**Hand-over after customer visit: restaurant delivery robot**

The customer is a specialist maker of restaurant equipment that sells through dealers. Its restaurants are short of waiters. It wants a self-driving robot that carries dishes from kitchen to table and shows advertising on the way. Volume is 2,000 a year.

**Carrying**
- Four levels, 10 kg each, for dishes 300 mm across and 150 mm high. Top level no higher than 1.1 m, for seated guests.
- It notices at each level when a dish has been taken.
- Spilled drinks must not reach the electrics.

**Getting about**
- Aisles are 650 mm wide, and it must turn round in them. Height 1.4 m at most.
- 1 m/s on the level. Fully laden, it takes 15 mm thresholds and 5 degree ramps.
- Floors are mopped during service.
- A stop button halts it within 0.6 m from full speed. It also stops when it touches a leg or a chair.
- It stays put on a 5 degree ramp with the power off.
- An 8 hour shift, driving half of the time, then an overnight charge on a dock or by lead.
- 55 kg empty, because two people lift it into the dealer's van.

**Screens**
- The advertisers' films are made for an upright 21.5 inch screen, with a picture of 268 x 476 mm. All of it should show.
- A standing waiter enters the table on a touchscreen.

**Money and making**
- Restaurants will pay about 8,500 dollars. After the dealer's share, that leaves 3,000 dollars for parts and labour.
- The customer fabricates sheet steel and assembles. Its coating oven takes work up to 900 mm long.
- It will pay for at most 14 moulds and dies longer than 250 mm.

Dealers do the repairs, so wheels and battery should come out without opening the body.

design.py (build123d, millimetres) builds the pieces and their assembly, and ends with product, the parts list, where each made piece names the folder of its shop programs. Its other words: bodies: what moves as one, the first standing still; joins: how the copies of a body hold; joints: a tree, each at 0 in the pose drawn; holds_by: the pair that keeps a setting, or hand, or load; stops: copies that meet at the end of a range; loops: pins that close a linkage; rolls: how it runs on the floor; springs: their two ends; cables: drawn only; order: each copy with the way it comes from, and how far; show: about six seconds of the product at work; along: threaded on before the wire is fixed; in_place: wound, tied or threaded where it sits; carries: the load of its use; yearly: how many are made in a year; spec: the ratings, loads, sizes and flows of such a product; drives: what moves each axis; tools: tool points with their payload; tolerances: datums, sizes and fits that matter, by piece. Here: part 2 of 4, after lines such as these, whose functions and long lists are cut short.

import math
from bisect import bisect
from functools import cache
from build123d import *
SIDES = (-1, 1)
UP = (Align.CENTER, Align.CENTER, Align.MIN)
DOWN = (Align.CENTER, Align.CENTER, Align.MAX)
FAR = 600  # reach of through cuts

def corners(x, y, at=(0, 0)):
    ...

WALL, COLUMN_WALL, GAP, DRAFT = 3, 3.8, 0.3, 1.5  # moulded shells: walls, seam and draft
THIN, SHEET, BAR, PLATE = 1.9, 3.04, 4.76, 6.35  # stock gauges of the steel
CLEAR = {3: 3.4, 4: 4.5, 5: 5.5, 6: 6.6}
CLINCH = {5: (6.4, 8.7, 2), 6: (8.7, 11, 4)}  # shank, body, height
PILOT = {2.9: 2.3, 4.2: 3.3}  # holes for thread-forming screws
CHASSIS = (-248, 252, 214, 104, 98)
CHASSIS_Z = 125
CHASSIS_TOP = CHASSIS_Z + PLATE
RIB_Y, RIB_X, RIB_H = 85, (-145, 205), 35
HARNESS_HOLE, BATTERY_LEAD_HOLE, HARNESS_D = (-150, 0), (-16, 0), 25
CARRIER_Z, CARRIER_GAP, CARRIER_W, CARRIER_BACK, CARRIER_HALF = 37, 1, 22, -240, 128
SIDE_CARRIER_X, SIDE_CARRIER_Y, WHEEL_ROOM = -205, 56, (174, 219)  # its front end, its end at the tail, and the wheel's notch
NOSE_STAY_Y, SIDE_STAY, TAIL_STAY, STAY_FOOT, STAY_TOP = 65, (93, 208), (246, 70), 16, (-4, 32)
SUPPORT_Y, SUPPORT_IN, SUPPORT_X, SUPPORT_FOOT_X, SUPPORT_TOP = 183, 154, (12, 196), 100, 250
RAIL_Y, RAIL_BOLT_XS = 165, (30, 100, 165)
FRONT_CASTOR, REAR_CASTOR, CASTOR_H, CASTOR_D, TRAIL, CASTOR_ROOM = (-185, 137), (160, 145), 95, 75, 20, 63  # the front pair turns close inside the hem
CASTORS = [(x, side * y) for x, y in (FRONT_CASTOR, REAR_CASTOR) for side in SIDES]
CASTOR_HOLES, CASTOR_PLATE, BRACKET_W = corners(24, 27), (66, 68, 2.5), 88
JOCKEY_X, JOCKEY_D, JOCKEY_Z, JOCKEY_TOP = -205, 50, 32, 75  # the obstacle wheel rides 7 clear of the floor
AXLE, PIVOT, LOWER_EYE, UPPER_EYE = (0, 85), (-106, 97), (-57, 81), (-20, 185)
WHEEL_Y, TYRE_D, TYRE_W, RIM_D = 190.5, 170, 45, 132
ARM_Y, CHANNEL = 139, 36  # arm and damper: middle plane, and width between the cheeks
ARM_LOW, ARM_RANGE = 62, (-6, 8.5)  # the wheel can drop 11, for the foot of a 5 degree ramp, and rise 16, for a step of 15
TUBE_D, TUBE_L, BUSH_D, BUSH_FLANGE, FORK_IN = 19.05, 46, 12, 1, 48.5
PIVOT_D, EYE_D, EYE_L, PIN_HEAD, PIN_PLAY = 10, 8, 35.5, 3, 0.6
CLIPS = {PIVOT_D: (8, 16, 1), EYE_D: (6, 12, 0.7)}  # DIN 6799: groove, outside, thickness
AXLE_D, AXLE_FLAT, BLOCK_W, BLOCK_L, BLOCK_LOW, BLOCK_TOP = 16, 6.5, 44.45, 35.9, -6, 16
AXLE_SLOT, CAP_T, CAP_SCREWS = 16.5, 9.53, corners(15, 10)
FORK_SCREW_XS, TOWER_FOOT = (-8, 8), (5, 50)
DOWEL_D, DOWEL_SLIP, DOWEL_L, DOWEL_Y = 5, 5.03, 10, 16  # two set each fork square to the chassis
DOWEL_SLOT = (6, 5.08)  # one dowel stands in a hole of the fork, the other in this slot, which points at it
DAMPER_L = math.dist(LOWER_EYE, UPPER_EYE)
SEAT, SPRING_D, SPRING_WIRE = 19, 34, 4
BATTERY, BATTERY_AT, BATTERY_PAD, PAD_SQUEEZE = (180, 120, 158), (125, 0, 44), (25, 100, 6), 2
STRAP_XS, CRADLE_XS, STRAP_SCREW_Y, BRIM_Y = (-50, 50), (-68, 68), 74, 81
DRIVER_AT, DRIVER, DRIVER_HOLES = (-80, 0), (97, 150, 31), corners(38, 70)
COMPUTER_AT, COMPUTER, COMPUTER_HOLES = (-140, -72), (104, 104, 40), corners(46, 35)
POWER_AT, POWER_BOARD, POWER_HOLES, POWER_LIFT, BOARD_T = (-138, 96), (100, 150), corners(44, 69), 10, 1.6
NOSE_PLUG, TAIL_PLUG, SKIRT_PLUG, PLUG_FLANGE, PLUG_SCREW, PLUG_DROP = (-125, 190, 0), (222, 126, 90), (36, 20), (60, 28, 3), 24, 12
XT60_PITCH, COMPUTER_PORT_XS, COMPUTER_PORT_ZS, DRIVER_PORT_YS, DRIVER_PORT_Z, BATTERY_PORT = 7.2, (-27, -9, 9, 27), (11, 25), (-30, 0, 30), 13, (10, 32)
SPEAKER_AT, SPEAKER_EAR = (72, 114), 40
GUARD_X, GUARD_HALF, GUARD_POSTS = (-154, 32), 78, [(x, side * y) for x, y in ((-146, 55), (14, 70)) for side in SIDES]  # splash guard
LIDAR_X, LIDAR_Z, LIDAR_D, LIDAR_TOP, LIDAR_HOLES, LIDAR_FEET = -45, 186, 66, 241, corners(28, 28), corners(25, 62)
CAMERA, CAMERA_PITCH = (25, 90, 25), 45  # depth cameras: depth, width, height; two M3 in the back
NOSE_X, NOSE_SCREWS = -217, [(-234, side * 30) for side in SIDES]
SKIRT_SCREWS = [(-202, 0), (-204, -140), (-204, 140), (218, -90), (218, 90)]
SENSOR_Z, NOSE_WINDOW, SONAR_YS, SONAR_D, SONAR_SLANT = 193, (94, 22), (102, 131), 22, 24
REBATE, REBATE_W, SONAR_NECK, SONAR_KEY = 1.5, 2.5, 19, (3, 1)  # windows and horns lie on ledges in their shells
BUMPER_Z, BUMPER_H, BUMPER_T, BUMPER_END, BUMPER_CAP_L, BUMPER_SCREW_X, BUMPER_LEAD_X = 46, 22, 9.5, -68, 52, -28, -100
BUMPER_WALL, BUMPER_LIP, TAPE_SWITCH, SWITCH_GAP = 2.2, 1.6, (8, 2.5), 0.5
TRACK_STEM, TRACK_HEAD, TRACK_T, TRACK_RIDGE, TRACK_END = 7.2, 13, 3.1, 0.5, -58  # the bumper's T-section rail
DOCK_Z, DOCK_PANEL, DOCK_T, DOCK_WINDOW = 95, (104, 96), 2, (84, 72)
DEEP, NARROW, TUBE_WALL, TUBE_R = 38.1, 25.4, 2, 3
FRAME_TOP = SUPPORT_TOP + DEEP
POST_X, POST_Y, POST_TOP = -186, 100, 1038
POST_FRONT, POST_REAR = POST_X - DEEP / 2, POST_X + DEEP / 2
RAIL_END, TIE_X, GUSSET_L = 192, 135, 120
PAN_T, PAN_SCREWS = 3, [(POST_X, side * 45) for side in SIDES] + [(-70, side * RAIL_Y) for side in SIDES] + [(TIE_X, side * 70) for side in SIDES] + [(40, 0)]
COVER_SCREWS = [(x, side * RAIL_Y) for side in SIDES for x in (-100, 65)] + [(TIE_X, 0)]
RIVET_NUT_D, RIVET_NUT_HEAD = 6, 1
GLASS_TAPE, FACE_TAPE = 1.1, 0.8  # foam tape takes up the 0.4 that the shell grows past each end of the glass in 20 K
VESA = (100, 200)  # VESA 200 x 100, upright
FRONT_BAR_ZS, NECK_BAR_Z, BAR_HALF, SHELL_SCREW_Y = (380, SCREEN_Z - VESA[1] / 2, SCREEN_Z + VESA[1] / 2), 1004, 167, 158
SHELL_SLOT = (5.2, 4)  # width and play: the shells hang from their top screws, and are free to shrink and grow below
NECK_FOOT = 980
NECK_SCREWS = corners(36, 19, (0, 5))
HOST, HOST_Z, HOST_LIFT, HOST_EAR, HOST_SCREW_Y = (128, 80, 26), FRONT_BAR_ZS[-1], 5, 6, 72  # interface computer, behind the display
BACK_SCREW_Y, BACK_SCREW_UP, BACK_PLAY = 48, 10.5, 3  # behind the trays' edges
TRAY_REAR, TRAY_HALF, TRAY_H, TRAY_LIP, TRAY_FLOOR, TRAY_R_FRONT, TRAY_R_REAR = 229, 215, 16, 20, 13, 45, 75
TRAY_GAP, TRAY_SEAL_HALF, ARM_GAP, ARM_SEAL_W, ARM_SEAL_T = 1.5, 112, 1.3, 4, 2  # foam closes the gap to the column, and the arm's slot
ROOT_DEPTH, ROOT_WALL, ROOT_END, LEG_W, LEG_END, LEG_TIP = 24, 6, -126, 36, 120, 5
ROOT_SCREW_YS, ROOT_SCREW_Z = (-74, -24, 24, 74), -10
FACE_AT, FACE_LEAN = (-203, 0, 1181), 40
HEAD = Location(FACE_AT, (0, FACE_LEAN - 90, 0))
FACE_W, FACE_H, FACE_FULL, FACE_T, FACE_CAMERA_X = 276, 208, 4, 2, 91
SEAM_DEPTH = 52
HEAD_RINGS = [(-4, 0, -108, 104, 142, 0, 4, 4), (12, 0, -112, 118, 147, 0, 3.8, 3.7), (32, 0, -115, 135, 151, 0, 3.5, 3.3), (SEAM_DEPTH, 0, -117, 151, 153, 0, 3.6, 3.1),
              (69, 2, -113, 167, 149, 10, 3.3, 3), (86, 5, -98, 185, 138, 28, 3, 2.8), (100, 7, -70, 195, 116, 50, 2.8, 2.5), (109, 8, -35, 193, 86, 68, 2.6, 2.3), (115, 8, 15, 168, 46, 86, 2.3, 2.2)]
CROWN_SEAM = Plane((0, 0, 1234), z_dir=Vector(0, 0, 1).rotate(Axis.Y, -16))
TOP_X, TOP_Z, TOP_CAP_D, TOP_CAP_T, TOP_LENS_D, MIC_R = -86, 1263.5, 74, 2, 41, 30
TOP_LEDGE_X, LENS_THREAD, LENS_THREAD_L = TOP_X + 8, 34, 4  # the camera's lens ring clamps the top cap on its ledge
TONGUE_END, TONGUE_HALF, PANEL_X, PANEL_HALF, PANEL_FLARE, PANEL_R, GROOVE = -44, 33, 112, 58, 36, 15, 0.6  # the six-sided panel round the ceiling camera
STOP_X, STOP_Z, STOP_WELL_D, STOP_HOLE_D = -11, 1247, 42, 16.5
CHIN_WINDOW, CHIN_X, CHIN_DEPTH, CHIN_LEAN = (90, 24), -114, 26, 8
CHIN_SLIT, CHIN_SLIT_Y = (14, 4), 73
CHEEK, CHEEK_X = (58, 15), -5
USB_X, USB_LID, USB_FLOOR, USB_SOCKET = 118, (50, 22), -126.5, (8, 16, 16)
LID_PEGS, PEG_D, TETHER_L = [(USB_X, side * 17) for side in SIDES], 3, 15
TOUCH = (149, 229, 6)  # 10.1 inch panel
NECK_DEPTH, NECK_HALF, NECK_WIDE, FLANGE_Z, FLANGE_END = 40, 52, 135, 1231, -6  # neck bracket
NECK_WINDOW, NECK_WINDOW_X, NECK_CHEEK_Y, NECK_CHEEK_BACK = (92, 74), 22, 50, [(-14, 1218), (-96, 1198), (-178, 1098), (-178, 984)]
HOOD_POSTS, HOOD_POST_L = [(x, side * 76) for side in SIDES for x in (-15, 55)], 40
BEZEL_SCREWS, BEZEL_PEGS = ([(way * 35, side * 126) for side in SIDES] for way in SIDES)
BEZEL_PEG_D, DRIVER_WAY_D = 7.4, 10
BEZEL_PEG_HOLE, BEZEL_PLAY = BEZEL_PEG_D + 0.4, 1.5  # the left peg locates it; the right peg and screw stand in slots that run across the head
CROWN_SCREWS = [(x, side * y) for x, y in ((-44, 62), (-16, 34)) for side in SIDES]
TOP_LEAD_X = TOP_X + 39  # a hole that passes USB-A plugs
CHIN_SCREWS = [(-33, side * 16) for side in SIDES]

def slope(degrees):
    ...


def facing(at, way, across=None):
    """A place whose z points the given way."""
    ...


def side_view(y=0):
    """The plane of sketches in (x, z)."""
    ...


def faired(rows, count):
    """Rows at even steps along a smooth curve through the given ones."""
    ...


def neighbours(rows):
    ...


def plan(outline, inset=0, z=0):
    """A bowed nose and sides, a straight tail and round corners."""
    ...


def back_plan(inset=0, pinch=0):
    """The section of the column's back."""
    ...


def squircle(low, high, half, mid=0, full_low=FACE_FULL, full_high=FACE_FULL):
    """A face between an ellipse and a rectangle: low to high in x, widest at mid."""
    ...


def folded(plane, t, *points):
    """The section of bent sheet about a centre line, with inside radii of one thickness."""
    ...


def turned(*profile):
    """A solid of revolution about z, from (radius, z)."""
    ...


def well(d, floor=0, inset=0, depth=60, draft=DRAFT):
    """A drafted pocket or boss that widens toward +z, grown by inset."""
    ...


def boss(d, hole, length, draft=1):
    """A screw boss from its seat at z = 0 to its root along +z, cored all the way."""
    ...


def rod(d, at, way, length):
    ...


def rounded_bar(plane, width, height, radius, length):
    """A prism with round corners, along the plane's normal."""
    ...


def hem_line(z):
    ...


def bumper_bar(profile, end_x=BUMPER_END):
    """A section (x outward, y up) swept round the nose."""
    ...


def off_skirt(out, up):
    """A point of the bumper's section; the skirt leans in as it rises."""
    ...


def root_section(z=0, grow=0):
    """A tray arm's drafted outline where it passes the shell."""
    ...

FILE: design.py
def make_arm_seal():
    """Stuck round the arm's root; drawn before the rear shell's slot squeezes it."""
    with BuildPart() as p:
        extrude(root_section(grow=ARM_SEAL_T), 40, dir=(1, 0, 0))
        extrude(root_section(), 40, dir=(1, 0, 0), mode=Mode.SUBTRACT)
        with BuildSketch():
            add(back_plan(GAP))
            add(back_plan(GAP + ARM_SEAL_W), mode=Mode.SUBTRACT)
        extrude(amount=2 * ROOT_DEPTH, both=True, mode=Mode.INTERSECT)
    return p.part


# ---- Head

@cache
def head_body(inset=0):
    rings = []
    for a, (depth, tilt, low, high, half, mid, full_low, full_high), b in neighbours(faired(HEAD_RINGS, 18)):
        rise = lambda x0, x1: b[0] + x1 * slope(b[1] - tilt) - a[0] - x0 * slope(a[1] - tilt)
        leans = [math.atan2(b[2] - a[2], rise(a[2], b[2])), math.atan2(a[3] - b[3], rise(a[3], b[3])), math.atan2(a[4] - b[4], rise(a[5], b[5]))]
        back = inset * max(math.sin(sum(leans) / 3), 0)
        chin, crown, cheek = ((inset - back * math.sin(lean)) / math.cos(lean) for lean in leans)
        rings.append(squircle(low + chin, high - crown, half - cheek, mid, full_low, full_high).moved(Location((0, 0, back - depth), (0, tilt, 0))))
    with BuildPart() as p:
        loft(rings)
    return p.part


def face_outline(grow=0, z=0):
    return squircle(-FACE_H / 2 - grow, FACE_H / 2 + grow, FACE_W / 2 + grow).moved(Pos(0, 0, z))


def bezel_zone(grow=0):
    """The bezel reaches back to the seam, and round the ceiling camera in a tongue."""
    with BuildPart() as p:
        with Locations((0, 0, -SEAM_DEPTH - grow)):
            Box(FAR, FAR, 150, align=UP)
        with BuildSketch(Plane(HEAD.inverse() * Pos(TONGUE_END, 0, TOP_Z - 20))) as tongue:
            Polygon((0, -TONGUE_HALF), (0, TONGUE_HALF), (-50, TONGUE_HALF + 50), (-50, -TONGUE_HALF - 50), align=None)
            fillet(tongue.vertices().group_by(Axis.X)[-1], PANEL_R)
            if grow:
                offset(amount=grow)
        extrude(amount=50)
    return p.part


def panel_groove():
    """The seam round the front of the top panel, cut along the mould's pull."""
    spread = PANEL_HALF + 50 * slope(PANEL_FLARE)
    with BuildPart() as p:
        with BuildSketch():
            with BuildLine():
                FilletPolyline((PANEL_X + 50, -spread), (PANEL_X, -PANEL_HALF), (PANEL_X, PANEL_HALF), (PANEL_X + 50, spread), radius=PANEL_R)
            trace(line_width=GROOVE)
        extrude(amount=-SEAM_DEPTH - 5)
        add(head_body(GROOVE), mode=Mode.SUBTRACT)
    return p.part


CHIN = facing((CHIN_X + REBATE, 0, -CHIN_DEPTH), (-1, 0, slope(CHIN_LEAN)), (0, 1, 0))  # the floor of the chin window's rebate


def chin_opening():
    inside = Plane((CHIN_X + 9, 0, -CHIN_DEPTH), x_dir=(0, 1, 0), z_dir=(-1, 0, 0))
    with BuildPart() as p:
        add(rounded_bar(inside, *CHIN_WINDOW, 9, 70))
        split(bisect_by=Plane(CHIN))
        add(rounded_bar(inside, *(size - 2 * REBATE_W for size in CHIN_WINDOW), 9 - REBATE_W, 70))
    return p.part


def chin_slit():
    return rounded_bar(Plane((CHIN_X + 12, CHIN_SLIT_Y, -CHIN_DEPTH), x_dir=(0, 0, 1), z_dir=(-1, 0, 0)), *CHIN_SLIT, CHIN_SLIT[1] / 2, 70)


def top_opening():
    """Its ledge runs round the rear half, where the mould can form it."""
    with BuildPart() as p:
        add(rod(TOP_CAP_D, (TOP_X, 0, TOP_Z - 9), (0, 0, 1), 120))
        with Locations((TOP_LEDGE_X, 0, TOP_Z - TOP_CAP_T)):
            Box(TOP_CAP_D, 2 * TOP_CAP_D, 20, align=(Align.MIN, Align.CENTER, Align.MAX), mode=Mode.SUBTRACT)
        add(rod(TOP_CAP_D - 2 * REBATE_W, (TOP_X, 0, TOP_Z - 9), (0, 0, 1), 20))
    return p.part.moved(HEAD.inverse())


def cheek_place(side):
    return facing((CHEEK_X, side * HEAD_RINGS[3][4], CHEEK[1] / 2 - SEAM_DEPTH), (0, side, 0), (-side, 0, 0))


def cheek_outline(grow=0, z=0):
    with BuildSketch(Plane.XY.offset(z)) as s:
        with Locations((0, grow / 2)):
            Rectangle(CHEEK[0] + 2 * grow, CHEEK[1] + grow)
        fillet(s.vertices().group_by(Axis.Y)[-1], 9 + grow)
    return s.sketch


FACE_FLOOR, FACE_WALL = -FACE_T - FACE_TAPE, 2.7


def make_bezel():
    with BuildPart() as p:
        add(head_body())
        split(bisect_by=Plane.XY, keep=Keep.BOTTOM)
        fillet(p.edges().group_by(Axis.Z)[-1], 1.5)
        with BuildPart(mode=Mode.SUBTRACT):
            add(head_body(WALL))
            split(bisect_by=Plane.XY.offset(FACE_FLOOR - FACE_WALL), keep=Keep.BOTTOM)
            with Locations(*((x, y, -NECK_DEPTH) for x, y in BEZEL_SCREWS + BEZEL_PEGS)):
                add(well(9.4, depth=NECK_DEPTH, draft=1), mode=Mode.SUBTRACT)
        add(bezel_zone(), mode=Mode.INTERSECT)
        extrude(face_outline(0.5, FACE_FLOOR), 5, dir=(0, 0, 1), mode=Mode.SUBTRACT)
        with BuildSketch():
            RectangleRounded(TOUCH[0] + 2, TOUCH[1] + 2, 2)
            with Locations((FACE_CAMERA_X, 0)):
                Circle(5)
        extrude(amount=-7, mode=Mode.SUBTRACT)
        with Locations(*((x, y, -NECK_DEPTH) for x, y in BEZEL_PEGS)):
            add(turned((0, 0), (BEZEL_PEG_D / 2, 0), (BEZEL_PEG_D / 2 - 0.05, -2.4), (BEZEL_PEG_D / 2 - 0.6, -3), (0, -3)))
        for x, y in BEZEL_SCREWS + BEZEL_PEGS:  # the posts are cored from both ends
            add([well(7, 15 - NECK_DEPTH, depth=25, draft=0.5).moved(Pos(x, y)), well(4.6, depth=16, draft=0.5).moved(facing((x, y, 11 - NECK_DEPTH), (0, 0, -1)))], mode=Mode.SUBTRACT)
        add([rod(5, (x, y, -NECK_DEPTH), (0, 0, 1), 8.5) for x, y in BEZEL_SCREWS], mode=Mode.SUBTRACT)
        add([chin_opening(), chin_slit(), top_opening(), panel_groove()], mode=Mode.SUBTRACT)
        for side in SIDES:
            extrude(cheek_outline(0.1, -7).moved(cheek_place(side)), 12, mode=Mode.SUBTRACT)
    return p.part


def stop_well(inset=0):
    return well(STOP_WELL_D - 4, STOP_Z, inset, depth=25, draft=12).moved(Pos(STOP_X, 0))


def make_crown(drilled=True):
    """Built upright, as it leaves its mould."""
    with BuildPart() as p:
        add(head_body().moved(HEAD))
        add(stop_well(), mode=Mode.SUBTRACT)
        with BuildPart(mode=Mode.SUBTRACT):
            add(head_body(WALL).moved(HEAD))
            add(stop_well(WALL), mode=Mode.SUBTRACT)
            with Locations(*((x, y, FLANGE_Z) for x, y in CROWN_SCREWS)):
                add(boss(8.4, PILOT[4.2] + 0.1, 35), mode=Mode.SUBTRACT)
        split(bisect_by=CROWN_SEAM)
        add(bezel_zone(GAP).moved(HEAD), mode=Mode.SUBTRACT)
        if drilled:
            add(rod(STOP_HOLE_D, (STOP_X, 0, STOP_Z + 1), (0, 0, -1), WALL + 2), mode=Mode.SUBTRACT)
    return p.part


def usb_recess(inset=0):
    with BuildPart() as p:
        with BuildSketch(Plane((USB_X, 0, USB_FLOOR + inset), x_dir=(0, 1, 0), z_dir=(0, 0, -1))):
            RectangleRounded(USB_LID[0] + 2 * inset, USB_LID[1] + 2 * inset, 8 + inset)
        extrude(amount=20, taper=-1)
    return p.part


def make_hood():
    """The head's lower rear shell."""
    seat = -NECK_DEPTH - SHEET - HOOD_POST_L
    with BuildPart() as p:
        add(head_body())
        add(usb_recess(), mode=Mode.SUBTRACT)
        with BuildPart(mode=Mode.SUBTRACT):
            add(head_body(WALL))
            add(usb_recess(WALL), mode=Mode.SUBTRACT)
            with Locations(*(facing((x, y, seat), (0, 0, -1)) for x, y in HOOD_POSTS)):
                add(boss(10, 4.8, 45), mode=Mode.SUBTRACT)
        split(bisect_by=Plane.XY.offset(-SEAM_DEPTH - GAP), keep=Keep.BOTTOM)
        split(bisect_by=Plane(HEAD.inverse() * CROWN_SEAM.offset(-GAP).location), keep=Keep.BOTTOM)
        add([rod(5, (x, y, seat), (0, 0, -1), 8.5) for x, y in HOOD_POSTS], mode=Mode.SUBTRACT)
        with BuildSketch(Plane.XY.offset(-SEAM_DEPTH)):
            with Locations((-83, 0)):  # for the neck bracket and the cables
                RectangleRounded(42, 2 * NECK_HALF + 14, 6)
            with Locations((USB_X, 0)):
                Rectangle(USB_SOCKET[0] + 0.2, USB_SOCKET[1] + 0.2)
            with Locations(*LID_PEGS):
                Circle(PEG_D / 2 + 0.1)
            with Locations(*BEZEL_SCREWS):
                Circle(DRIVER_WAY_D / 2)
        extrude(amount=-100, mode=Mode.SUBTRACT)
    return p.part


def lid_hollow():
    """Open along the lid's upper edge, where a fingernail hooks under its skin."""
    with BuildPart() as p:
        add(usb_recess(-2).moved(Pos(0, 0, 3)))
        with Locations((USB_X + USB_LID[1] / 2, 0, USB_FLOOR + 1)):
            Box(8, 30, 20, align=DOWN)
        add(head_body(2), mode=Mode.INTERSECT)
    return p.part


def make_usb_lid():
    r, behind = PEG_D / 2, WALL + 0.1
    barb = [(0, -4), (r, -4), (r, behind), (r + 0.45, behind + 0.5), (r - 0.4, behind + 2.5)]
    end = behind + TETHER_L
    with BuildPart() as p:
        add(usb_recess())
        add(head_body(-0.2), mode=Mode.INTERSECT)
        add(lid_hollow(), mode=Mode.SUBTRACT)
        with Locations((*LID_PEGS[0], USB_FLOOR)):  # two barbed pegs; one runs on as a tether with an anchor
            add(turned(*barb, (0, behind + 2.5)))
        with Locations((*LID_PEGS[1], USB_FLOOR)):
            add(turned(*barb, (r - 0.4, end), (r + 0.8, end), (r - 0.5, end + 3), (0, end + 3)))
        with Locations((USB_X + USB_LID[1] / 2, 0, USB_FLOOR)):  # for the fingernail
            Box(3, 30, 40, mode=Mode.SUBTRACT)
    return p.part


def make_cheek_lamp():
    with BuildPart() as p:
        extrude(cheek_outline(0, -3.6), 4)
        fillet(p.edges().group_by(Axis.Z)[-1], 0.8)
    return p.part


def make_chin_window():
    with BuildPart() as p:
        with BuildSketch():
            RectangleRounded(CHIN_WINDOW[0] - 0.2, CHIN_WINDOW[1] - 0.4, 8.9)
        extrude(amount=REBATE)
    return p.part


def make_top_cap():
    with BuildPart() as p:
        with BuildSketch():
            Circle(TOP_CAP_D / 2 - 0.1)
            Circle(LENS_THREAD / 2 + 1, mode=Mode.SUBTRACT)
            with PolarLocations(MIC_R, 6):
                Circle(1.5, mode=Mode.SUBTRACT)
        extrude(amount=TOP_CAP_T)
    return p.part



def shifted(at, points):
    return [(at[0] + x, at[1] + y) for x, y in points]


FORK_SCREWS = [(PIVOT[0] + x, side * ARM_Y) for side in SIDES for x in FORK_SCREW_XS]
STRAP_SCREWS = [(BATTERY_AT[0] + x, side * STRAP_SCREW_Y) for x in STRAP_XS for side in SIDES]
CRADLE_SCREWS = [(BATTERY_AT[0] + x, side * STRAP_SCREW_Y) for x in CRADLE_XS for side in SIDES]
SPEAKER_SCREWS = [(SPEAKER_AT[0] + way * SPEAKER_EAR, side * SPEAKER_AT[1]) for side in SIDES for way in SIDES]
FORK_DOWELS = [(PIVOT[0], side * ARM_Y + way * DOWEL_Y) for side in SIDES for way in SIDES]
SKIRT_PLUGS = [Location((x, y), turn) for x, y, turn in (NOSE_PLUG, TAIL_PLUG)]
PLUG_SCREWS = [tuple((place * Pos(way * PLUG_SCREW, 0)).position)[:2] for place in SKIRT_PLUGS for way in SIDES]
CHASSIS_TAPS = {6: FORK_SCREWS, 5: STRAP_SCREWS + CRADLE_SCREWS, 3: shifted(POWER_AT, POWER_HOLES),
                4: SKIRT_SCREWS + GUARD_POSTS + NOSE_SCREWS + SPEAKER_SCREWS + PLUG_SCREWS + shifted(DRIVER_AT, DRIVER_HOLES) + shifted(COMPUTER_AT, COMPUTER_HOLES) + shifted((LIDAR_X, 0), LIDAR_FEET)}
CRADLE_HALF = BATTERY[1] / 2 + 2 + THIN / 2  # to the middle of the cradle's walls


def make_chassis_plate(tapped=True):
    with BuildPart() as p:
        with BuildSketch() as s:
            add(plan(CHASSIS))
            with BuildSketch(mode=Mode.SUBTRACT) as cuts:
                for side in SIDES:
                    with Locations((AXLE[0], side * (WHEEL_Y - TYRE_W / 2 - 4 + 40))):  # wheel
                        Rectangle(TYRE_D, 80)
                    with Locations((-44, side * (ARM_Y + 9))):  # damper
                        Rectangle(58, 62)
                with Locations(BATTERY_AT[:2]):
                    Rectangle(BATTERY[0] + 3, BATTERY[1] + 3)
                with Locations((CHASSIS[1], 0)):  # behind the dock panel
                    Rectangle(24, DOCK_PANEL[0] + 6)
                fillet(cuts.vertices(), 3)
            with Locations(*SKIRT_PLUGS):
                RectangleRounded(SKIRT_PLUG[0] + 1, SKIRT_PLUG[1] + 1, 3, mode=Mode.SUBTRACT)
            with Locations(HARNESS_HOLE, BATTERY_LEAD_HOLE):
                Circle(HARNESS_D / 2, mode=Mode.SUBTRACT)
        extrude(amount=PLATE)
        for d, places in (*CHASSIS_TAPS.items(), (DOWEL_D, FORK_DOWELS)) if tapped else ():
            with Locations(*places):
                Hole(d / 2)
    return p.part


def make_chassis_rib():
    with BuildPart() as p:
        with BuildSketch():
            Polygon((RIB_X[0], 0), (RIB_X[0], -12), (RIB_X[0] + 40, -RIB_H), (RIB_X[1] - 30, -RIB_H), (RIB_X[1], -12), (RIB_X[1], 0), align=None)
        extrude(amount=BAR / 2, both=True)
    return p.part


def inside_hem(inset):
    """The carriers' outer edge, and lines further in."""
    return plan(hem_line(CARRIER_Z + BAR), WALL + CARRIER_GAP + inset)


def make_bumper_carrier():
    """Lies close behind the hem at the nose."""
    with BuildPart() as p:
        with BuildSketch() as s:
            add(inside_hem(0))
            with Locations((CARRIER_BACK, 0)):
                Rectangle(FAR, 2 * CARRIER_HALF, align=(Align.MAX, Align.CENTER), mode=Mode.INTERSECT)
            with Locations(*CASTORS[:2]):
                Circle(CASTOR_ROOM, mode=Mode.SUBTRACT)
            fillet(s.vertices().sort_by(Axis.Y)[:2] + s.vertices().sort_by(Axis.Y)[-2:], 1)
        extrude(amount=BAR)
    return p.part


def side_band(outer, inner, short=0):
    """A band inside the hem, from the front corner along the right side and round to the dock panel."""
    with BuildSketch() as s:
        add(inside_hem(outer))
        add(inside_hem(inner), mode=Mode.SUBTRACT)
        with Locations((SIDE_CARRIER_X + short, SIDE_CARRIER_Y + short)):
            Rectangle(FAR, FAR, align=(Align.MIN, Align.MIN), mode=Mode.INTERSECT)
    return s.sketch


def make_side_carrier():
    """Passes between the drive wheel and the hem; turned over, it is the left one."""
    with BuildPart() as p:
        with BuildSketch() as s:
            add(side_band(0, CARRIER_W))
            with Locations((AXLE[0], 0)):
                RectangleRounded(WHEEL_ROOM[0], 2 * WHEEL_ROOM[1], 6, mode=Mode.SUBTRACT)
            with Locations(*CASTORS):
                Circle(CASTOR_ROOM, mode=Mode.SUBTRACT)
            fillet(s.vertices().group_by(Axis.X)[0] + s.vertices().group_by(Axis.Y)[0], 2)
        extrude(amount=BAR / 2, both=True)
    return p.part


def make_carrier_stay():
    height = CHASSIS_Z - CARRIER_Z - BAR
    with BuildPart() as p:
        with BuildSketch():
            Polygon((-STAY_FOOT, 0), (0, 0), (STAY_TOP[1], height), (STAY_TOP[0], height), align=None)
        extrude(amount=SHEET / 2, both=True)
    return p.part


def channel(inner, height, cheek):
    """A U of sheet along x with its web on z = 0; cheek is its outline from the side."""
    y = (inner + SHEET) / 2
    with BuildPart() as p:
        extrude(folded(Plane.YZ, SHEET, (-y, height), (-y, SHEET / 2), (y, SHEET / 2), (y, height)), FAR, both=True)
        extrude(cheek, FAR, both=True, mode=Mode.INTERSECT)
    return p.part


def hanger(height, top, window, window_z):
    """Carries a castor under its web; the cheeks are welded to the chassis plate."""
    half, knee = CASTOR_PLATE[0] / 2 + 1, 2 * SHEET + 2
    with BuildSketch(side_view()) as cheek:
        Polygon((-half, -1), (half, -1), (half, knee), (top / 2, height), (-top / 2, height), (-half, knee), align=None)
        with Locations((0, window_z)):
            RectangleRounded(*window, 2, mode=Mode.SUBTRACT)
    with BuildPart() as p:
        add(channel(BRACKET_W - 2 * SHEET, height + 1, cheek.sketch))
        with Locations(*CASTOR_HOLES):
            Cylinder(CLINCH[5][0] / 2, 2 * SHEET + 1, mode=Mode.SUBTRACT)
    return p.part


def make_castor_bracket():
    return hanger(CHASSIS_Z - CASTOR_H, 46, (24, 8), 19.5)


def make_obstacle_bracket():
    return hanger(CHASSIS_Z - JOCKEY_TOP, 44, (20, 22), 29)

def make_deck_support(side=1):
    """Stands behind the wheel and reaches forward over it; y = 0 is its outer face."""
    height, flange, (x0, x1), knee = SUPPORT_TOP - CHASSIS_TOP, SUPPORT_Y - SUPPORT_IN, SUPPORT_X, 2 * SHEET
    with BuildPart() as p:
        with BuildSketch(side_view()) as web:
            Polygon((SUPPORT_FOOT_X, 0), (x1 - knee, 0), (x1 - knee, height - knee), (x0, height - knee), (x0, height - 20), (SUPPORT_FOOT_X, 8), align=None)
            with BuildSketch(mode=Mode.SUBTRACT) as window:
                Polygon((48, height - 28), (108, height - 28), (108, 30), align=None)
                fillet(window.vertices(), 4)
        extrude(amount=SHEET)
        extrude(folded(Plane.YZ.offset(x0), SHEET, (-SHEET / 2, height - 10), (-SHEET / 2, height - SHEET / 2), (-flange, height - SHEET / 2)), x1 - x0 - 14, dir=(1, 0, 0))
        extrude(folded(Plane.XY, SHEET, (x1 - 10, -SHEET / 2), (x1 - SHEET / 2, -SHEET / 2), (x1 - SHEET / 2, -flange)), height - 14, dir=(0, 0, 1))
        with Locations(*((x, RAIL_Y - SUPPORT_Y, height) for x in RAIL_BOLT_XS)):
            Cylinder(CLINCH[6][0] / 2, 2 * SHEET + 1, mode=Mode.SUBTRACT)
        if side < 0:
            mirror(about=Plane.XZ, mode=Mode.REPLACE)
    return p.part


def make_right_deck_support():
    return make_deck_support(1)


def make_left_deck_support():
    return make_deck_support(-1)


# ---- Suspension

def make_pivot_fork(dowelled=True):
    """Hangs under the chassis plate, either way round; built with its web down."""
    reach, half = CHASSIS_Z - PIVOT[1], 17
    with BuildSketch(side_view()) as cheek:
        with Locations((0, -1)):
            Rectangle(2 * half, reach + 15, align=(Align.CENTER, Align.MIN))
        fillet(cheek.vertices().group_by(Axis.Y)[-1], 12)
        with Locations((0, reach)):
            Circle(PIVOT_D / 2, mode=Mode.SUBTRACT)
    with BuildPart() as p:
        add(channel(FORK_IN, reach + 20, cheek.sketch))
        with Locations(*((x, 0) for x in FORK_SCREW_XS)):
            Hole(CLEAR[6] / 2)
        if dowelled:
            with Locations((0, -DOWEL_Y)):
                Hole(DOWEL_SLIP / 2, SHEET + 1)
            with BuildSketch():
                with Locations((0, DOWEL_Y)):
                    SlotOverall(*DOWEL_SLOT, rotation=90)
            extrude(amount=SHEET, mode=Mode.SUBTRACT)
    return p.part


def make_damper_lug():
    """Two stand on the chassis plate, one each side of a damper's upper eye."""
    (x, z), (x0, x1) = (UPPER_EYE[0], UPPER_EYE[1] - CHASSIS_TOP), TOWER_FOOT
    with BuildPart() as p:
        with BuildSketch() as s:
            Polygon((x0, 0), (x1, 0), (x1, 12), (x + 18, z + 12), (x - 12, z + 12), (x - 12, z - 12), (x0, 12), align=None)
            fillet(s.vertices().sort_by(Axis.Y)[2:], 8)
            with Locations((x, z)):
                Circle(EYE_D / 2, mode=Mode.SUBTRACT)
        extrude(amount=SHEET / 2, both=True)
    return p.part


def make_swing_arm():
    """A cranked channel; z = 0 is the underside of its web, x = 0 the axle."""
    pivot, eye, axle = ((x, z - ARM_LOW) for x, z in (PIVOT, LOWER_EYE, AXLE))
    seat, knee, web = axle[1] + BLOCK_LOW, 2 * SHEET + 1, (-84, -30)
    with BuildSketch(side_view()) as cheek:
        with BuildLine():
            Polyline((pivot[0] - 11, pivot[1] - 11), (web[0], knee), (web[0], -1), (web[1], -1), (web[1], knee), (-24, seat), (25, seat), (25, seat + 6))
            ThreePointArc((25, seat + 6), (0, axle[1] + 20), (-21, axle[1] + 11))
            Polyline((-21, axle[1] + 11), (-34, eye[1] + 12), (-74, eye[1] + 12), (pivot[0] + 11, pivot[1] + 11))
            ThreePointArc((pivot[0] + 11, pivot[1] + 11), (pivot[0] - 11, pivot[1] + 11), (pivot[0] - 11, pivot[1] - 11))
        make_face()
        for at, d in ((pivot, TUBE_D + 0.2), (eye, EYE_D)):
            with Locations(at):
                Circle(d / 2, mode=Mode.SUBTRACT)
        with Locations((axle[0], axle[1] - 10)):  # the axle leaves downward
            SlotCenterToCenter(20, 19, rotation=90, mode=Mode.SUBTRACT)
    return channel(CHANNEL, pivot[1] + 20, cheek.sketch)


def make_pivot_tube():
    with BuildPart() as p:
        Cylinder(TUBE_D / 2, TUBE_L)
        Hole(BUSH_D / 2)
        chamfer(p.edges().filter_by(GeomType.CIRCLE), 0.5)
    return p.part


def make_axle_block():
    """The axle goes up into a half-round seat, and the cap bears on its flat."""
    with BuildPart() as p:
        with Locations((0, 0, BLOCK_LOW)):
            Box(BLOCK_W, BLOCK_L, BLOCK_TOP - BLOCK_LOW, align=UP)
        Cylinder(AXLE_D / 2, BLOCK_L, rotation=(90, 0, 0), mode=Mode.SUBTRACT)
        for side in SIDES:
            with Locations(facing((0, side * BLOCK_L / 2, 0), (0, side, 0))):
                Cone(AXLE_D / 2, AXLE_D / 2 + 0.5, 0.5, align=DOWN, mode=Mode.SUBTRACT)
        Box(AXLE_SLOT, BLOCK_L, -BLOCK_LOW, align=DOWN, mode=Mode.SUBTRACT)
        with Locations(*CAP_SCREWS):
            Hole(2.5)
    return p.part


def make_axle_cap():
    with BuildPart() as p:
        with BuildSketch():
            RectangleRounded(BLOCK_W, BLOCK_L, 3)
            with Locations(*CAP_SCREWS):
                Circle(CLEAR[5] / 2, mode=Mode.SUBTRACT)
        extrude(amount=-CAP_T)
    return p.part


def pin_profile(d, grip):
    """A headed pin with a centre hole and a groove for its clip; z = 0 is under the head."""
    (groove, _, clip), r, head = CLIPS[d], d / 2 - 0.02, d / 2 + 2.5
    near, far, end = (-grip - PIN_PLAY - z for z in (0, clip + 0.1, clip + 3))
    return [(0, end + 1.2), (1.2, end), (r - 0.8, end), (r, end + 0.8), (r, far), (groove / 2, far), (groove / 2, near), (r, near),
            (r, 0), (head, 0), (head, PIN_HEAD - 0.5), (head - 0.5, PIN_HEAD), (0, PIN_HEAD)]


PIVOT_GRIP, EYE_GRIP = FORK_IN + 2 * SHEET, CHANNEL + 2 * SHEET


def make_pivot_pin():
    return turned(*pin_profile(PIVOT_D, PIVOT_GRIP))


def make_eye_pin():
    return turned(*pin_profile(EYE_D, EYE_GRIP))


# ---- Brackets in the base

def hat(half, rise, brim, length, holes):
    """A hat section along x with its brims on z = 0; a negative rise hangs."""
    z = THIN / 2
    with BuildPart() as p:
        extrude(folded(Plane.YZ, THIN, (-brim, z), (-half, z), (-half, z + rise), (half, z + rise), (half, z), (brim, z)), length / 2, both=True)
        for d, places in holes:
            with Locations(*places):
                Hole(d / 2)
    return p.part


def make_battery_cradle():
    """Screwed on from below, it draws the battery up against the straps' pads."""
    return hat(CRADLE_HALF, BATTERY_AT[2] - CHASSIS_Z, BRIM_Y, BATTERY[0] - 20, [(CLEAR[5], corners(CRADLE_XS[1], STRAP_SCREW_Y)), (30, corners(40, 28))])


PAD_TOP = BATTERY_AT[2] + BATTERY[2] + BATTERY_PAD[2] - PAD_SQUEEZE


def make_battery_strap():
    return hat(CRADLE_HALF, PAD_TOP - CHASSIS_TOP, BRIM_Y, 30, [(CLEAR[5], [(0, side * STRAP_SCREW_Y) for side in SIDES])])


def make_splash_guard():
    """Screwed on from below, under the driver and the battery's sockets and fuse; air passes all round it."""
    with BuildPart() as p:
        with BuildSketch():
            with Locations((sum(GUARD_X) / 2, 0)):
                RectangleRounded(GUARD_X[1] - GUARD_X[0], 2 * GUARD_HALF, 8)
            with Locations(*GUARD_POSTS):
                Circle(CLEAR[4] / 2, mode=Mode.SUBTRACT)
        extrude(amount=WALL)
    return p.part


def make_lidar_bracket():
    return hat(46, LIDAR_Z - THIN - CHASSIS_TOP, 71, 72, [(CLEAR[4], LIDAR_FEET), (CLEAR[3], LIDAR_HOLES), (20, [(0, 0)])])


def make_nose_bracket():
    top, x = SENSOR_Z - CHASSIS_TOP, NOSE_X + THIN / 2
    with BuildPart() as p:
        extrude(folded(side_view(), THIN, (NOSE_X - 26, THIN / 2), (x, THIN / 2), (x, top + 10)), 40, both=True)
        with Locations(*NOSE_SCREWS):
            Hole(CLEAR[4] / 2)
        add([rod(CLEAR[3], (NOSE_X - 1, side * CAMERA_PITCH / 2, top), (1, 0, 0), 5) for side in SIDES], mode=Mode.SUBTRACT)
        add(rod(24, (NOSE_X - 1, 0, 28), (1, 0, 0), 5), mode=Mode.SUBTRACT)
    return p.part


# ---- Welded frame of deck and column

def tube(width, length, holes=()):
    """Box tube along x from 0, width across y; holes are (x, y, side, d) through the top (1) or bottom (-1) wall."""
    with BuildPart() as p:
        with BuildSketch(Plane.YZ):
            RectangleRounded(width, DEEP, TUBE_R)
            RectangleRounded(width - 2 * TUBE_WALL, DEEP - 2 * TUBE_WALL, TUBE_R - TUBE_WALL, mode=Mode.SUBTRACT)
        extrude(amount=length)
        for x, y, side, d in holes:
            add(rod(d, (x, y, 0), (0, 0, side), DEEP), mode=Mode.SUBTRACT)
    return p.part


FOOT_HALF, TIE_HALF = RAIL_Y + NARROW / 2, RAIL_Y - NARROW / 2
DECK_HOLES = [(x, y, -1, PILOT[4.2]) for x, y in PAN_SCREWS] + [(x, y, 1, RIVET_NUT_D) for x, y in COVER_SCREWS]
FOOT_HOLES = [(FOOT_HALF + y, 0, side, d) for x, y, side, d in DECK_HOLES if x == POST_X]
TIE_HOLES = [(TIE_HALF + y, 0, side, d) for x, y, side, d in DECK_HOLES if x == TIE_X]
SPINE_L = TIE_X - NARROW / 2 - POST_REAR
SPINE_HOLES = [(x - POST_REAR, 0, side, d) for x, y, side, d in DECK_HOLES if y == 0 and x != TIE_X]
RAIL_HOLES = [(x - POST_REAR, 0, side, d) for x, y, side, d in DECK_HOLES if y == RAIL_Y]
RAIL_HOLES += [(x - POST_REAR, 0, side, d) for x in RAIL_BOLT_XS for side, d in ((-1, CLEAR[6]), (1, 13))]


def make_foot_beam():
    return tube(DEEP, 2 * FOOT_HALF, FOOT_HOLES)


def make_deck_rail():
    return tube(NARROW, RAIL_END - POST_REAR, RAIL_HOLES)


def make_deck_tie():
    return tube(NARROW, 2 * TIE_HALF, TIE_HOLES)


def make_deck_spine():
    return tube(NARROW, SPINE_L, SPINE_HOLES)


def make_upright():
    return tube(NARROW, POST_TOP - FRAME_TOP)


def make_frame_gusset():
    """Caps the foot beam's end and carries the column's moment into the rail."""
    half = DEEP / 2 - 1
    with BuildPart() as p:
        with BuildSketch() as s:
            with Locations((1, 0)):
                Rectangle(GUSSET_L, 2 * half, align=(Align.MIN, Align.CENTER))
            fillet(s.vertices().group_by(Axis.X)[-1], 12)
        extrude(amount=SHEET / 2, both=True)
    return p.part


def cross_bar(half, low, high, t, holes, slots=()):
    with BuildPart() as p:
        with BuildSketch():
            with Locations((0, (low + high) / 2)):
                RectangleRounded(2 * half, high - low, 3)
            for d, places in holes:
                with Locations(*places):
                    Circle(d / 2, mode=Mode.SUBTRACT)
            for at in slots:
                with Locations(at):
                    SlotCenterToCenter(SHELL_SLOT[1], SHELL_SLOT[0], rotation=90, mode=Mode.SUBTRACT)
        extrude(amount=t)
    return p.part


HOST_SCREWS = [(side * HOST_SCREW_Y, 0) for side in SIDES]
SHELL_HOLES = [(side * SHELL_SCREW_Y, 0) for side in SIDES]
TRAY_BAR_TAPS = {6: [(y, ROOT_SCREW_Z) for y in ROOT_SCREW_YS], 4: [(side * BACK_SCREW_Y, BACK_SCREW_UP) for side in SIDES]}


def make_front_bar(tapped=True):
    return cross_bar(BAR_HALF, -12, 12, BAR, [(4.8, [(side * VESA[0] / 2, 0) for side in SIDES])] + [(4, HOST_SCREWS)] * tapped, SHELL_HOLES)


def make_neck_bar(tapped=True):
    """Tall between the uprights, where the head's moment comes in."""
    with BuildPart() as p:
        with BuildSketch() as s:
            Rectangle(2 * BAR_HALF, 24)
            with Locations((0, NECK_FOOT - NECK_BAR_Z)):
                Rectangle(2 * POST_Y + 12, POST_TOP - NECK_FOOT, align=(Align.CENTER, Align.MIN))
            fillet(s.vertices(), 3)
            with Locations(*SHELL_HOLES):
                Circle(SHELL_SLOT[0] / 2, mode=Mode.SUBTRACT)
        extrude(amount=BAR)
        if tapped:
            with Locations(*NECK_SCREWS):
                Hole(5 / 2)
    return p.part


def make_tray_bar(tapped=True):
    return cross_bar(POST_Y + 6, -ROOT_DEPTH - 1, TRAY_LIP - 1, PLATE, TRAY_BAR_TAPS.items() if tapped else ())


# ---- Brackets in the head

def in_head(x, depth, y=0):
    return (HEAD * Pos(x, y, -depth)).position


TOP_SCREWS = [(TOP_X, side * 14) for side in SIDES]


def neck_bends(inward):
    """The knee and the brow (x, z) of the neck bracket, so far in from its outer face."""
    middle, lean = in_head(0, NECK_DEPTH + inward), slope(FACE_LEAN)
    x, z = POST_FRONT + inward, FLANGE_Z - inward
    return (x, middle.Z - (middle.X - x) / lean), (middle.X + (z - middle.Z) * lean, z)


def make_neck_bracket(tapped=True):
    """A leg on the frame, a plate behind the face, and a flange under the crown; built upright."""
    knee, brow = neck_bends(SHEET / 2)
    with BuildPart() as p:
        extrude(folded(side_view(), SHEET, (knee[0], NECK_FOOT), knee, brow, (FLANGE_END, brow[1])), NECK_HALF + 4, both=True)
        with BuildSketch(Plane.XY.offset(FLANGE_Z)):
            with Locations((CROWN_SCREWS[0][0], 0)):
                RectangleRounded(24, 2 * (CROWN_SCREWS[1][1] + 8), 5)
        extrude(amount=-SHEET)
        with BuildSketch(Plane(HEAD).offset(-NECK_DEPTH)):
            with Locations((18, 0)):
                RectangleRounded(124, 2 * NECK_WIDE, 8)
        extrude(amount=-SHEET)
        with BuildSketch(Plane(HEAD).offset(1 - NECK_DEPTH)):
            with Locations((NECK_WINDOW_X, 0)):  # for the face's leads
                RectangleRounded(*NECK_WINDOW, 12)
            with Locations(*((12, side * 102) for side in SIDES)):
                RectangleRounded(72, 26, 6)
            with Locations(*HOOD_POSTS):
                Circle(CLEAR[4] / 2)
            for (left, right), d in ((BEZEL_SCREWS, CLEAR[4]), (BEZEL_PEGS, BEZEL_PEG_HOLE)):
                with Locations(left):
                    Circle(d / 2)
                with Locations(right):
                    SlotCenterToCenter(BEZEL_PLAY, d, rotation=90)
            if tapped:
                with Locations(*CHIN_SCREWS):
                    Circle(3 / 2)
        extrude(amount=-SHEET - 2, mode=Mode.SUBTRACT)
        add([rod(CLEAR[5], (POST_FRONT - 1, y, NECK_BAR_Z + up), (1, 0, 0), 5) for y, up in NECK_SCREWS], mode=Mode.SUBTRACT)
        add([rod(d, (*at, FLANGE_Z + 1), (0, 0, -1), 5) for d, places in ((CLEAR[4], CROWN_SCREWS), (CLEAR[3], TOP_SCREWS), (HARNESS_D, [(TOP_LEAD_X, 0)]), (22, [(STOP_X, 0)])) for at in places], mode=Mode.SUBTRACT)
    return p.part


def make_neck_cheek():
    """Two are welded inside the neck bracket's bends: they make it a channel, and their outline sets its angles."""
    knee, brow = neck_bends(SHEET)
    with BuildPart() as p:
        with BuildSketch() as s:
            Polygon((knee[0], NECK_CHEEK_BACK[-1][1]), knee, brow, (NECK_CHEEK_BACK[0][0], brow[1]), *NECK_CHEEK_BACK, align=None)
            fillet(s.vertices(), 4)
        extrude(amount=SHEET / 2, both=True)
    return p.part


CHIN_BACK = CHIN_X + 6 + CAMERA[0]


def make_chin_bracket():
    """Holds the depth camera behind the chin window; in the face's frame."""
    x, z = CHIN_BACK + THIN / 2, THIN / 2 - NECK_DEPTH
    with BuildPart() as p:
        extrude(folded(side_view(), THIN, (x, 10 - CHIN_DEPTH), (x, z), (CHIN_SCREWS[0][0] + 8, z)), 30, both=True)
        with Locations(*CHIN_SCREWS):
            Hole(CLEAR[3] / 2, FAR)
        add([rod(CLEAR[3], (CHIN_BACK - 1, side * CAMERA_PITCH / 2, -CHIN_DEPTH), (1, 0, 0), 5) for side in SIDES], mode=Mode.SUBTRACT)
    return p.part


def make_power_board():
    with BuildPart() as p:
        with BuildSketch():
            RectangleRounded(*POWER_BOARD, 3)
            with Locations(*POWER_HOLES):
                Circle(1.6, mode=Mode.SUBTRACT)
        extrude(amount=BOARD_T)
    return p.part


# ---- Bought: hub motor (z outward along the axle, y down), castors and dampers

HUB_IN, HUB_OUT, HUB_BORE, HUB_BEARING_ZS = -20, 22, 60, (-21, 8)
AXLE_SHOULDER, AXLE_END = ARM_Y + BLOCK_L / 2 - WHEEL_Y, ARM_Y - 24 - WHEEL_Y


def make_tyre():
    with BuildPart() as p:
        with BuildSketch(Plane.XZ) as s:
            with Locations(((RIM_D + TYRE_D) / 4, 0)):
                Rectangle((TYRE_D - RIM_D) / 2, TYRE_W)
            fillet(s.vertices().group_by(Axis.X)[-1], 11)
            with Locations(*((TYRE_D / 2, side * 6) for side in SIDES)):
                Rectangle(5, 2, mode=Mode.SUBTRACT)
        revolve(axis=Axis.Z)
        with BuildSketch(Plane.XZ, mode=Mode.PRIVATE) as sipe:
            Polygon((86, 10), (82.5, 10), (78, 18.5), (73, 20.5), (73, 24), (86, 24), align=None)
            mirror(about=Plane.XZ)
        with PolarLocations(0, 30):
            add(extrude(sipe.sketch, 1.2, both=True, mode=Mode.PRIVATE), mode=Mode.SUBTRACT)
    return p.part


def make_hub_rotor():
    """The rim and its outer wall, with a ring, three spoke ribs and a boss."""
    r = RIM_D / 2
    with BuildPart() as p:
        add(turned((HUB_BORE, HUB_IN), (r, HUB_IN), (r, HUB_OUT), (0, HUB_OUT), (0, 19), (14, 19), (14, 18), (17.5, 18), (17.5, 8), (22, 8), (22, 18), (HUB_BORE, 18)))
        with BuildSketch(Plane.XY.offset(HUB_OUT)):
            Circle(53)
            Circle(49, mode=Mode.SUBTRACT)
            with PolarLocations(27, 3, -90):
                Rectangle(46, 6)
            Circle(13)
            Circle(7, mode=Mode.SUBTRACT)
        extrude(amount=2.5)
    return p.part


def make_hub_cover():
    with BuildPart() as p:
        add(turned((10, -24), (64, -24), (64, HUB_IN), (HUB_BORE, HUB_IN), (HUB_BORE, -17), (57, -17), (57, -21), (22, -21), (22, -11), (17.5, -11), (17.5, -21), (14, -21), (14, -22), (10, -22)))
    return p.part


def make_hub_magnets():
    with BuildPart() as p:
        with BuildSketch():
            Circle(HUB_BORE)
            Circle(57, mode=Mode.SUBTRACT)
            with PolarLocations(57, 30):
                Rectangle(5, 1, mode=Mode.SUBTRACT)
        extrude(amount=12, both=True)
    return p.part


def hub_slots():
    with BuildSketch() as s:
        with PolarLocations(47.5, 27):
            Rectangle(14, 5.5)
    return s.sketch


def make_hub_stator():
    """The hollow axle with its flat, the spider, and a stack of 27 slots."""
    with BuildPart() as p:
        add(turned((4, AXLE_END), (7.2, AXLE_END), (AXLE_D / 2 - 0.01, AXLE_END + 0.8), (AXLE_D / 2 - 0.01, AXLE_SHOULDER), (8.5, AXLE_SHOULDER), (8.5, -11), (11, -11), (11, -2), (36, -2), (36, -11),
                   (56.4, -11), (56.4, 11), (36, 11), (36, 2), (11, 2), (11, 8), (8.5, 8), (8.5, 18), (0, 18), (0, -3), (4, -3)))
        extrude(hub_slots(), 12, both=True, mode=Mode.SUBTRACT)
        with Locations((0, AXLE_FLAT, AXLE_SHOULDER)):
            Box(20, 5, 50, align=(Align.CENTER, Align.MIN, Align.MAX), mode=Mode.SUBTRACT)
    return p.part


def make_hub_winding():
    with BuildPart() as p:
        extrude(hub_slots(), 11, both=True)
        for side in SIDES:
            add(turned((39.5, side * 11), (55.5, side * 11), (53, side * 16), (42, side * 16)))
    return p.part


def make_hub_encoder():
    return turned((24, -5), (34, -5), (34, -2), (24, -2))


def make_hub_brake():
    """On the spider; when its coil is off, springs press its lining on the rotor's wall."""
    return turned((23, 2), (35.5, 2), (35.5, 13), (34, 13), (34, 17.7), (23, 17.7))


def make_bearing_inner():
    return turned((8.5, 0), (11.4, 0), (11.4, 10), (8.5, 10))


def make_bearing_outer():
    return turned((11.5, 0.3), (14.6, 0.3), (14.6, 0), (17.5, 0), (17.5, 10), (14.6, 10), (14.6, 9.7), (11.5, 9.7))


def castor_top():
    with BuildPart() as p:
        with BuildSketch():
            RectangleRounded(*CASTOR_PLATE[:2], 6)
            with Locations(*CASTOR_HOLES):
                Circle(CLEAR[5] / 2, mode=Mode.SUBTRACT)
        extrude(amount=-CASTOR_PLATE[2])
    return p.part


def make_castor_plate():
    """The top plate with its ball race and king pin."""
    with BuildPart() as p:
        add(castor_top())
        add(turned((0, -2), (23, -2), (23, -8), (20, -10), (6, -10), (6, -13.1), (10, -13.1), (10, -15.5), (0, -15.5)))
    return p.part


def castor_cheeks(outline, half, top, axle):
    with BuildPart() as p:
        with BuildSketch(side_view()) as s:
            Polygon(*outline, align=None)
            fillet(s.vertices().group_by(Axis.Y)[0], 7)
        extrude(amount=half + 2.5, both=True)
        with Locations((0, 0, top - 3)):
            Box(200, 2 * half, 100, align=DOWN, mode=Mode.SUBTRACT)
        add(rod(8, (axle[0], -half - 3, axle[1]), (0, 1, 0), 2 * half + 6))
    return p.part


def make_castor_fork():
    z = CASTOR_D / 2 - CASTOR_H
    with BuildPart() as p:
        add(castor_cheeks([(-25, -10.05), (27, -10.05), (TRAIL + 10, z - 10), (TRAIL - 8, z - 10), (-25, -22)], 18.5, -10.05, (TRAIL, z)))
        add(rod(12.1, (0, 0, 0), (0, 0, -1), 20), mode=Mode.SUBTRACT)
    return p.part


def roller(d, z0, z1):
    with BuildPart() as p:
        add(turned((4.05, z0), (10, z0), (12, z0 + 2), (d / 2 - 11, z0 + 2), (d / 2 - 9, z0), (d / 2, z0), (d / 2, z1), (d / 2 - 9, z1), (d / 2 - 11, z1 - 2), (12, z1 - 2), (10, z1), (4.05, z1)))
        fillet(p.edges().filter_by(GeomType.CIRCLE).group_by(SortBy.RADIUS)[-1], 4)
    return p.part


def make_castor_wheel():
    with BuildPart() as p:
        add([roller(CASTOR_D, -18.2, -1.5), roller(CASTOR_D, 1.5, 18.2), turned((4.05, -2), (9, -2), (9, 2), (4.05, 2))])
    return p.part


def make_obstacle_fork():
    z = JOCKEY_Z - JOCKEY_TOP
    with BuildPart() as p:
        add([castor_top(), castor_cheeks([(-20, 0), (20, 0), (9, z - 10), (-9, z - 10)], 11.3, 0, (0, z))])
    return p.part


def make_obstacle_wheel():
    return roller(JOCKEY_D, -11, 11)


def damper_length(degrees):
    """Between the eyes, with the wheel raised by that turn of its arm."""
    eye = Vector(LOWER_EYE[0] - PIVOT[0], LOWER_EYE[1] - PIVOT[1]).rotate(Axis.Z, degrees) + PIVOT
    return (eye - UPPER_EYE).length


DROOP, BUMP = (damper_length(a) - DAMPER_L for a in ARM_RANGE)
PISTON_Z, PISTON_T = -50, 6


def damper_end(z, way):
    """An eye with its spring seat."""
    with BuildPart() as p:
        add(rod(15, (0, -EYE_L / 2, z), (0, 1, 0), EYE_L))
        add(turned((0, z), (6, z), (6, z + way * (SEAT - 6)), (17.4, z + way * (SEAT - 3)), (17.4, z + way * SEAT), (0, z + way * SEAT)))
        add(rod(EYE_D + 0.02, (0, -EYE_L, z), (0, 1, 0), 2 * EYE_L), mode=Mode.SUBTRACT)
    return p.part


def make_damper_body():
    """From the upper eye down; the ends of its bore stop the piston."""
    top, low = PISTON_Z - BUMP, PISTON_Z - PISTON_T - DROOP
    with BuildPart() as p:
        add([damper_end(0, -1), turned((0, -SEAT), (12, -SEAT), (12, low - 12), (4.03, low - 12), (4.03, low), (9, low), (9, top), (0, top))])
    return p.part


def make_damper_rod():
    with BuildPart() as p:
        add([damper_end(-DAMPER_L, 1), turned((0, PISTON_Z), (8.97, PISTON_Z), (8.97, PISTON_Z - PISTON_T), (4, PISTON_Z - PISTON_T), (4, SEAT - DAMPER_L), (0, SEAT - DAMPER_L))])
    return p.part


def make_damper_spring():
    return turned((SPRING_D / 2 - SPRING_WIRE, 0), (SPRING_D / 2, 0), (SPRING_D / 2, DAMPER_L - 2 * SEAT), (SPRING_D / 2 - SPRING_WIRE, DAMPER_L - 2 * SEAT))


def make_bush():
    r = BUSH_D / 2 + 0.04  # oversize for the reamed bore; the fork's cheek keeps the flange in
    return turned((PIVOT_D / 2 + 0.02, -9), (r - 0.4, -9), (r, -8.2), (r, 0), (9, 0), (9, BUSH_FLANGE), (PIVOT_D / 2 + 0.02, BUSH_FLANGE))



def case(size, radius=3):
    return rounded_bar(Plane.XY, size[0], size[1], radius, size[2])


def sockets(part, plane, places, size=(13, 8), depth=8):
    """Keyed sockets sunk into one face of a unit."""
    with BuildPart() as p:
        add(part)
        with BuildSketch(plane):
            with Locations(*places):
                Rectangle(*size)
                with Locations((0, size[1] / 2)):
                    Rectangle(3, 2)
        extrude(amount=-depth, mode=Mode.SUBTRACT)
    return p.part


def make_battery():
    """Its two sockets and the cap of its blade fuse hang below the chassis plate."""
    front = facing_plane((-BATTERY[0] / 2, 0, BATTERY_PORT[1]), (-1, 0, 0))
    with BuildPart() as p:
        add(case(BATTERY, 5))
        with BuildSketch(front):
            with Locations((-38, 0)):
                RectangleRounded(14, 28, 3)
        extrude(amount=12)
    return sockets(p.part, front, [(side * BATTERY_PORT[0], 0) for side in SIDES], (16, 9))


def skirt_plug(mouth):
    """A flanged socket through the chassis plate, with a keyed mouth at each end; z = 0 is the plate's top."""
    with BuildPart() as p:
        add([case(PLUG_FLANGE), case((*SKIRT_PLUG, 10)), case((*SKIRT_PLUG, -PLATE - PLUG_DROP))])
        with GridLocations(2 * PLUG_SCREW, 0, 2, 1):
            Hole(CLEAR[4] / 2)
    upper = sockets(p.part, Plane.XY.offset(10), [(0, 0)], mouth)
    return sockets(upper, Plane((0, 0, -PLATE - PLUG_DROP), x_dir=(-1, 0, 0), z_dir=(0, 0, -1)), [(0, 0)], mouth)


def make_nose_plug():
    return skirt_plug((26, 10))


def make_tail_plug():
    return skirt_plug((18, 10))


def make_battery_pad():
    return case(BATTERY_PAD, 2)


def facing_plane(at, way):
    return Plane(at, x_dir=Vector(0, 0, 1).cross(Vector(way)), z_dir=way)


def finned_unit(size, body, holes, fins):
    """A finned case on a flange of 3."""
    with BuildPart() as p:
        add([case((*size[:2], 3)), case((*body, size[2]))])
        with Locations((0, 0, size[2])):
            with GridLocations(0, (body[1] - 14) / (fins - 1), 1, fins):
                Box(size[0], 4, 8, align=DOWN, mode=Mode.SUBTRACT)
        with Locations(*holes):
            Hole(CLEAR[4] / 2)
    return p.part


def make_servo_driver():
    unit = finned_unit(DRIVER, (DRIVER[0], 126), DRIVER_HOLES, 14)
    for way in SIDES:
        unit = sockets(unit, facing_plane((way * DRIVER[0] / 2, 0, DRIVER_PORT_Z), (way, 0, 0)), [(y, 0) for y in DRIVER_PORT_YS], (22, 9))
    return unit


def make_navigation_computer():
    unit = finned_unit(COMPUTER, (80, COMPUTER[1]), COMPUTER_HOLES, 11)
    for side in SIDES:
        unit = sockets(unit, facing_plane((0, side * COMPUTER[1] / 2, 0), (0, side, 0)), [(x, z) for x in COMPUTER_PORT_XS for z in COMPUTER_PORT_ZS])
    return unit


def make_speaker():
    with BuildPart() as p:
        add([case((2 * SPEAKER_EAR + 10, 12, 3)), case((66, 32, 22))])
        add(rounded_bar(Plane.XY.offset(20), 54, 22, 11, 3), mode=Mode.SUBTRACT)
        with Locations(*((side * SPEAKER_EAR, 0) for side in SIDES)):
            Hole(CLEAR[4] / 2)
    return p.part


def make_lidar():
    with BuildPart() as p:
        add([case((70, 70, 22), 8), turned((0, 22), (LIDAR_D / 2, 22), (LIDAR_D / 2, LIDAR_TOP - LIDAR_Z - 3), (LIDAR_D / 2 - 3, LIDAR_TOP - LIDAR_Z), (0, LIDAR_TOP - LIDAR_Z))])
        add([rod(3, (*at, 0), (0, 0, 1), 8) for at in LIDAR_HOLES], mode=Mode.SUBTRACT)
    return p.part


def make_depth_camera():
    """Its back lies on z = 0."""
    with BuildPart() as p:
        add(rounded_bar(Plane.XY, CAMERA[1], CAMERA[2], CAMERA[2] / 2, CAMERA[0]))
        add([rod(3, (side * CAMERA_PITCH / 2, 0, 0), (0, 0, 1), 6) for side in SIDES], mode=Mode.SUBTRACT)
        add([rod(9, (x, 0, CAMERA[0]), (0, 0, -1), 1) for x in (-30, -10, 12, 30)], mode=Mode.SUBTRACT)
    return p.part


def make_transducer():
    return turned((0, -21), (8, -21), (8, -9), (0, -9))


def make_tape_switch():
    with BuildSketch() as s:
        Polygon(*(off_skirt(TRACK_T + out, side * TAPE_SWITCH[0] / 2) for out, side in ((0, -1), (TAPE_SWITCH[1], -1), (TAPE_SWITCH[1], 1), (0, 1))), align=None)
    return bumper_bar(s.sketch.face(), BUMPER_END - 2)


GLOW_INSET, GLOW_W, GLOW_T, GLOW_SHORT = 1, 7, 3, 8  # sleeved light strips, which shine down from under the carriers


def make_underglow():
    with BuildPart() as p:
        with BuildSketch():
            add(inside_hem(GLOW_INSET))
            add(inside_hem(GLOW_INSET + GLOW_W), mode=Mode.SUBTRACT)
            Rectangle(FAR, 2 * (CARRIER_HALF - GLOW_SHORT), align=(Align.MAX, Align.CENTER), mode=Mode.INTERSECT)
        extrude(amount=GLOW_T / 2, both=True)
    return p.part


def make_side_glow():
    with BuildPart() as p:
        extrude(side_band(GLOW_INSET, GLOW_INSET + GLOW_W, GLOW_SHORT), GLOW_T / 2, both=True)
    return p.part


def make_main_switch():
    with BuildPart() as p:
        add(case((21, 15, 2), 1))
        Box(19.2, 13, 12.5, align=DOWN)
        with Locations((0, 0, -12.5), (7, 0, -12.5)):
            Box(0.8, 4.8, 7.5, align=DOWN)
        with Locations(*((side * 9.8, 0, -DOCK_T - 0.05) for side in SIDES)):
            Box(0.8, 6, 2, align=DOWN)
        with BuildSketch(side_view()):
            Polygon((-7.5, 2), (7.5, 2), (7.5, 5), (0, 3), (-7.5, 2.6), align=None)
        extrude(amount=5, both=True)
    return p.part


# The brake release: a momentary button, whose face is flush with its rim
RELEASE_BARREL = 12  # barrel thread, major diameter
RELEASE_HEAD = 14  # head diameter
RELEASE_HEAD_H = 1.5  # head height
RELEASE_BUTTON = 9  # button diameter
RELEASE_RAISE = 0.3  # how far the button stands above the head
RELEASE_TRAVEL = 1.5  # button travel
RELEASE_THREAD_L = 12  # threaded length behind the panel's front
RELEASE_DEPTH = 18  # depth behind the panel's front, without the tabs
RELEASE_TABS = [[-2.5, 0], [2.5, 0]]  # tabs' places, x and y
RELEASE_TAB_L = 5  # tab length
RELEASE_NUT = 14  # nut across flats
RELEASE_PANEL = 2  # panel thickness for which the nut is drawn
RELEASE_RING = []  # diameter of the light ring, on lit sizes
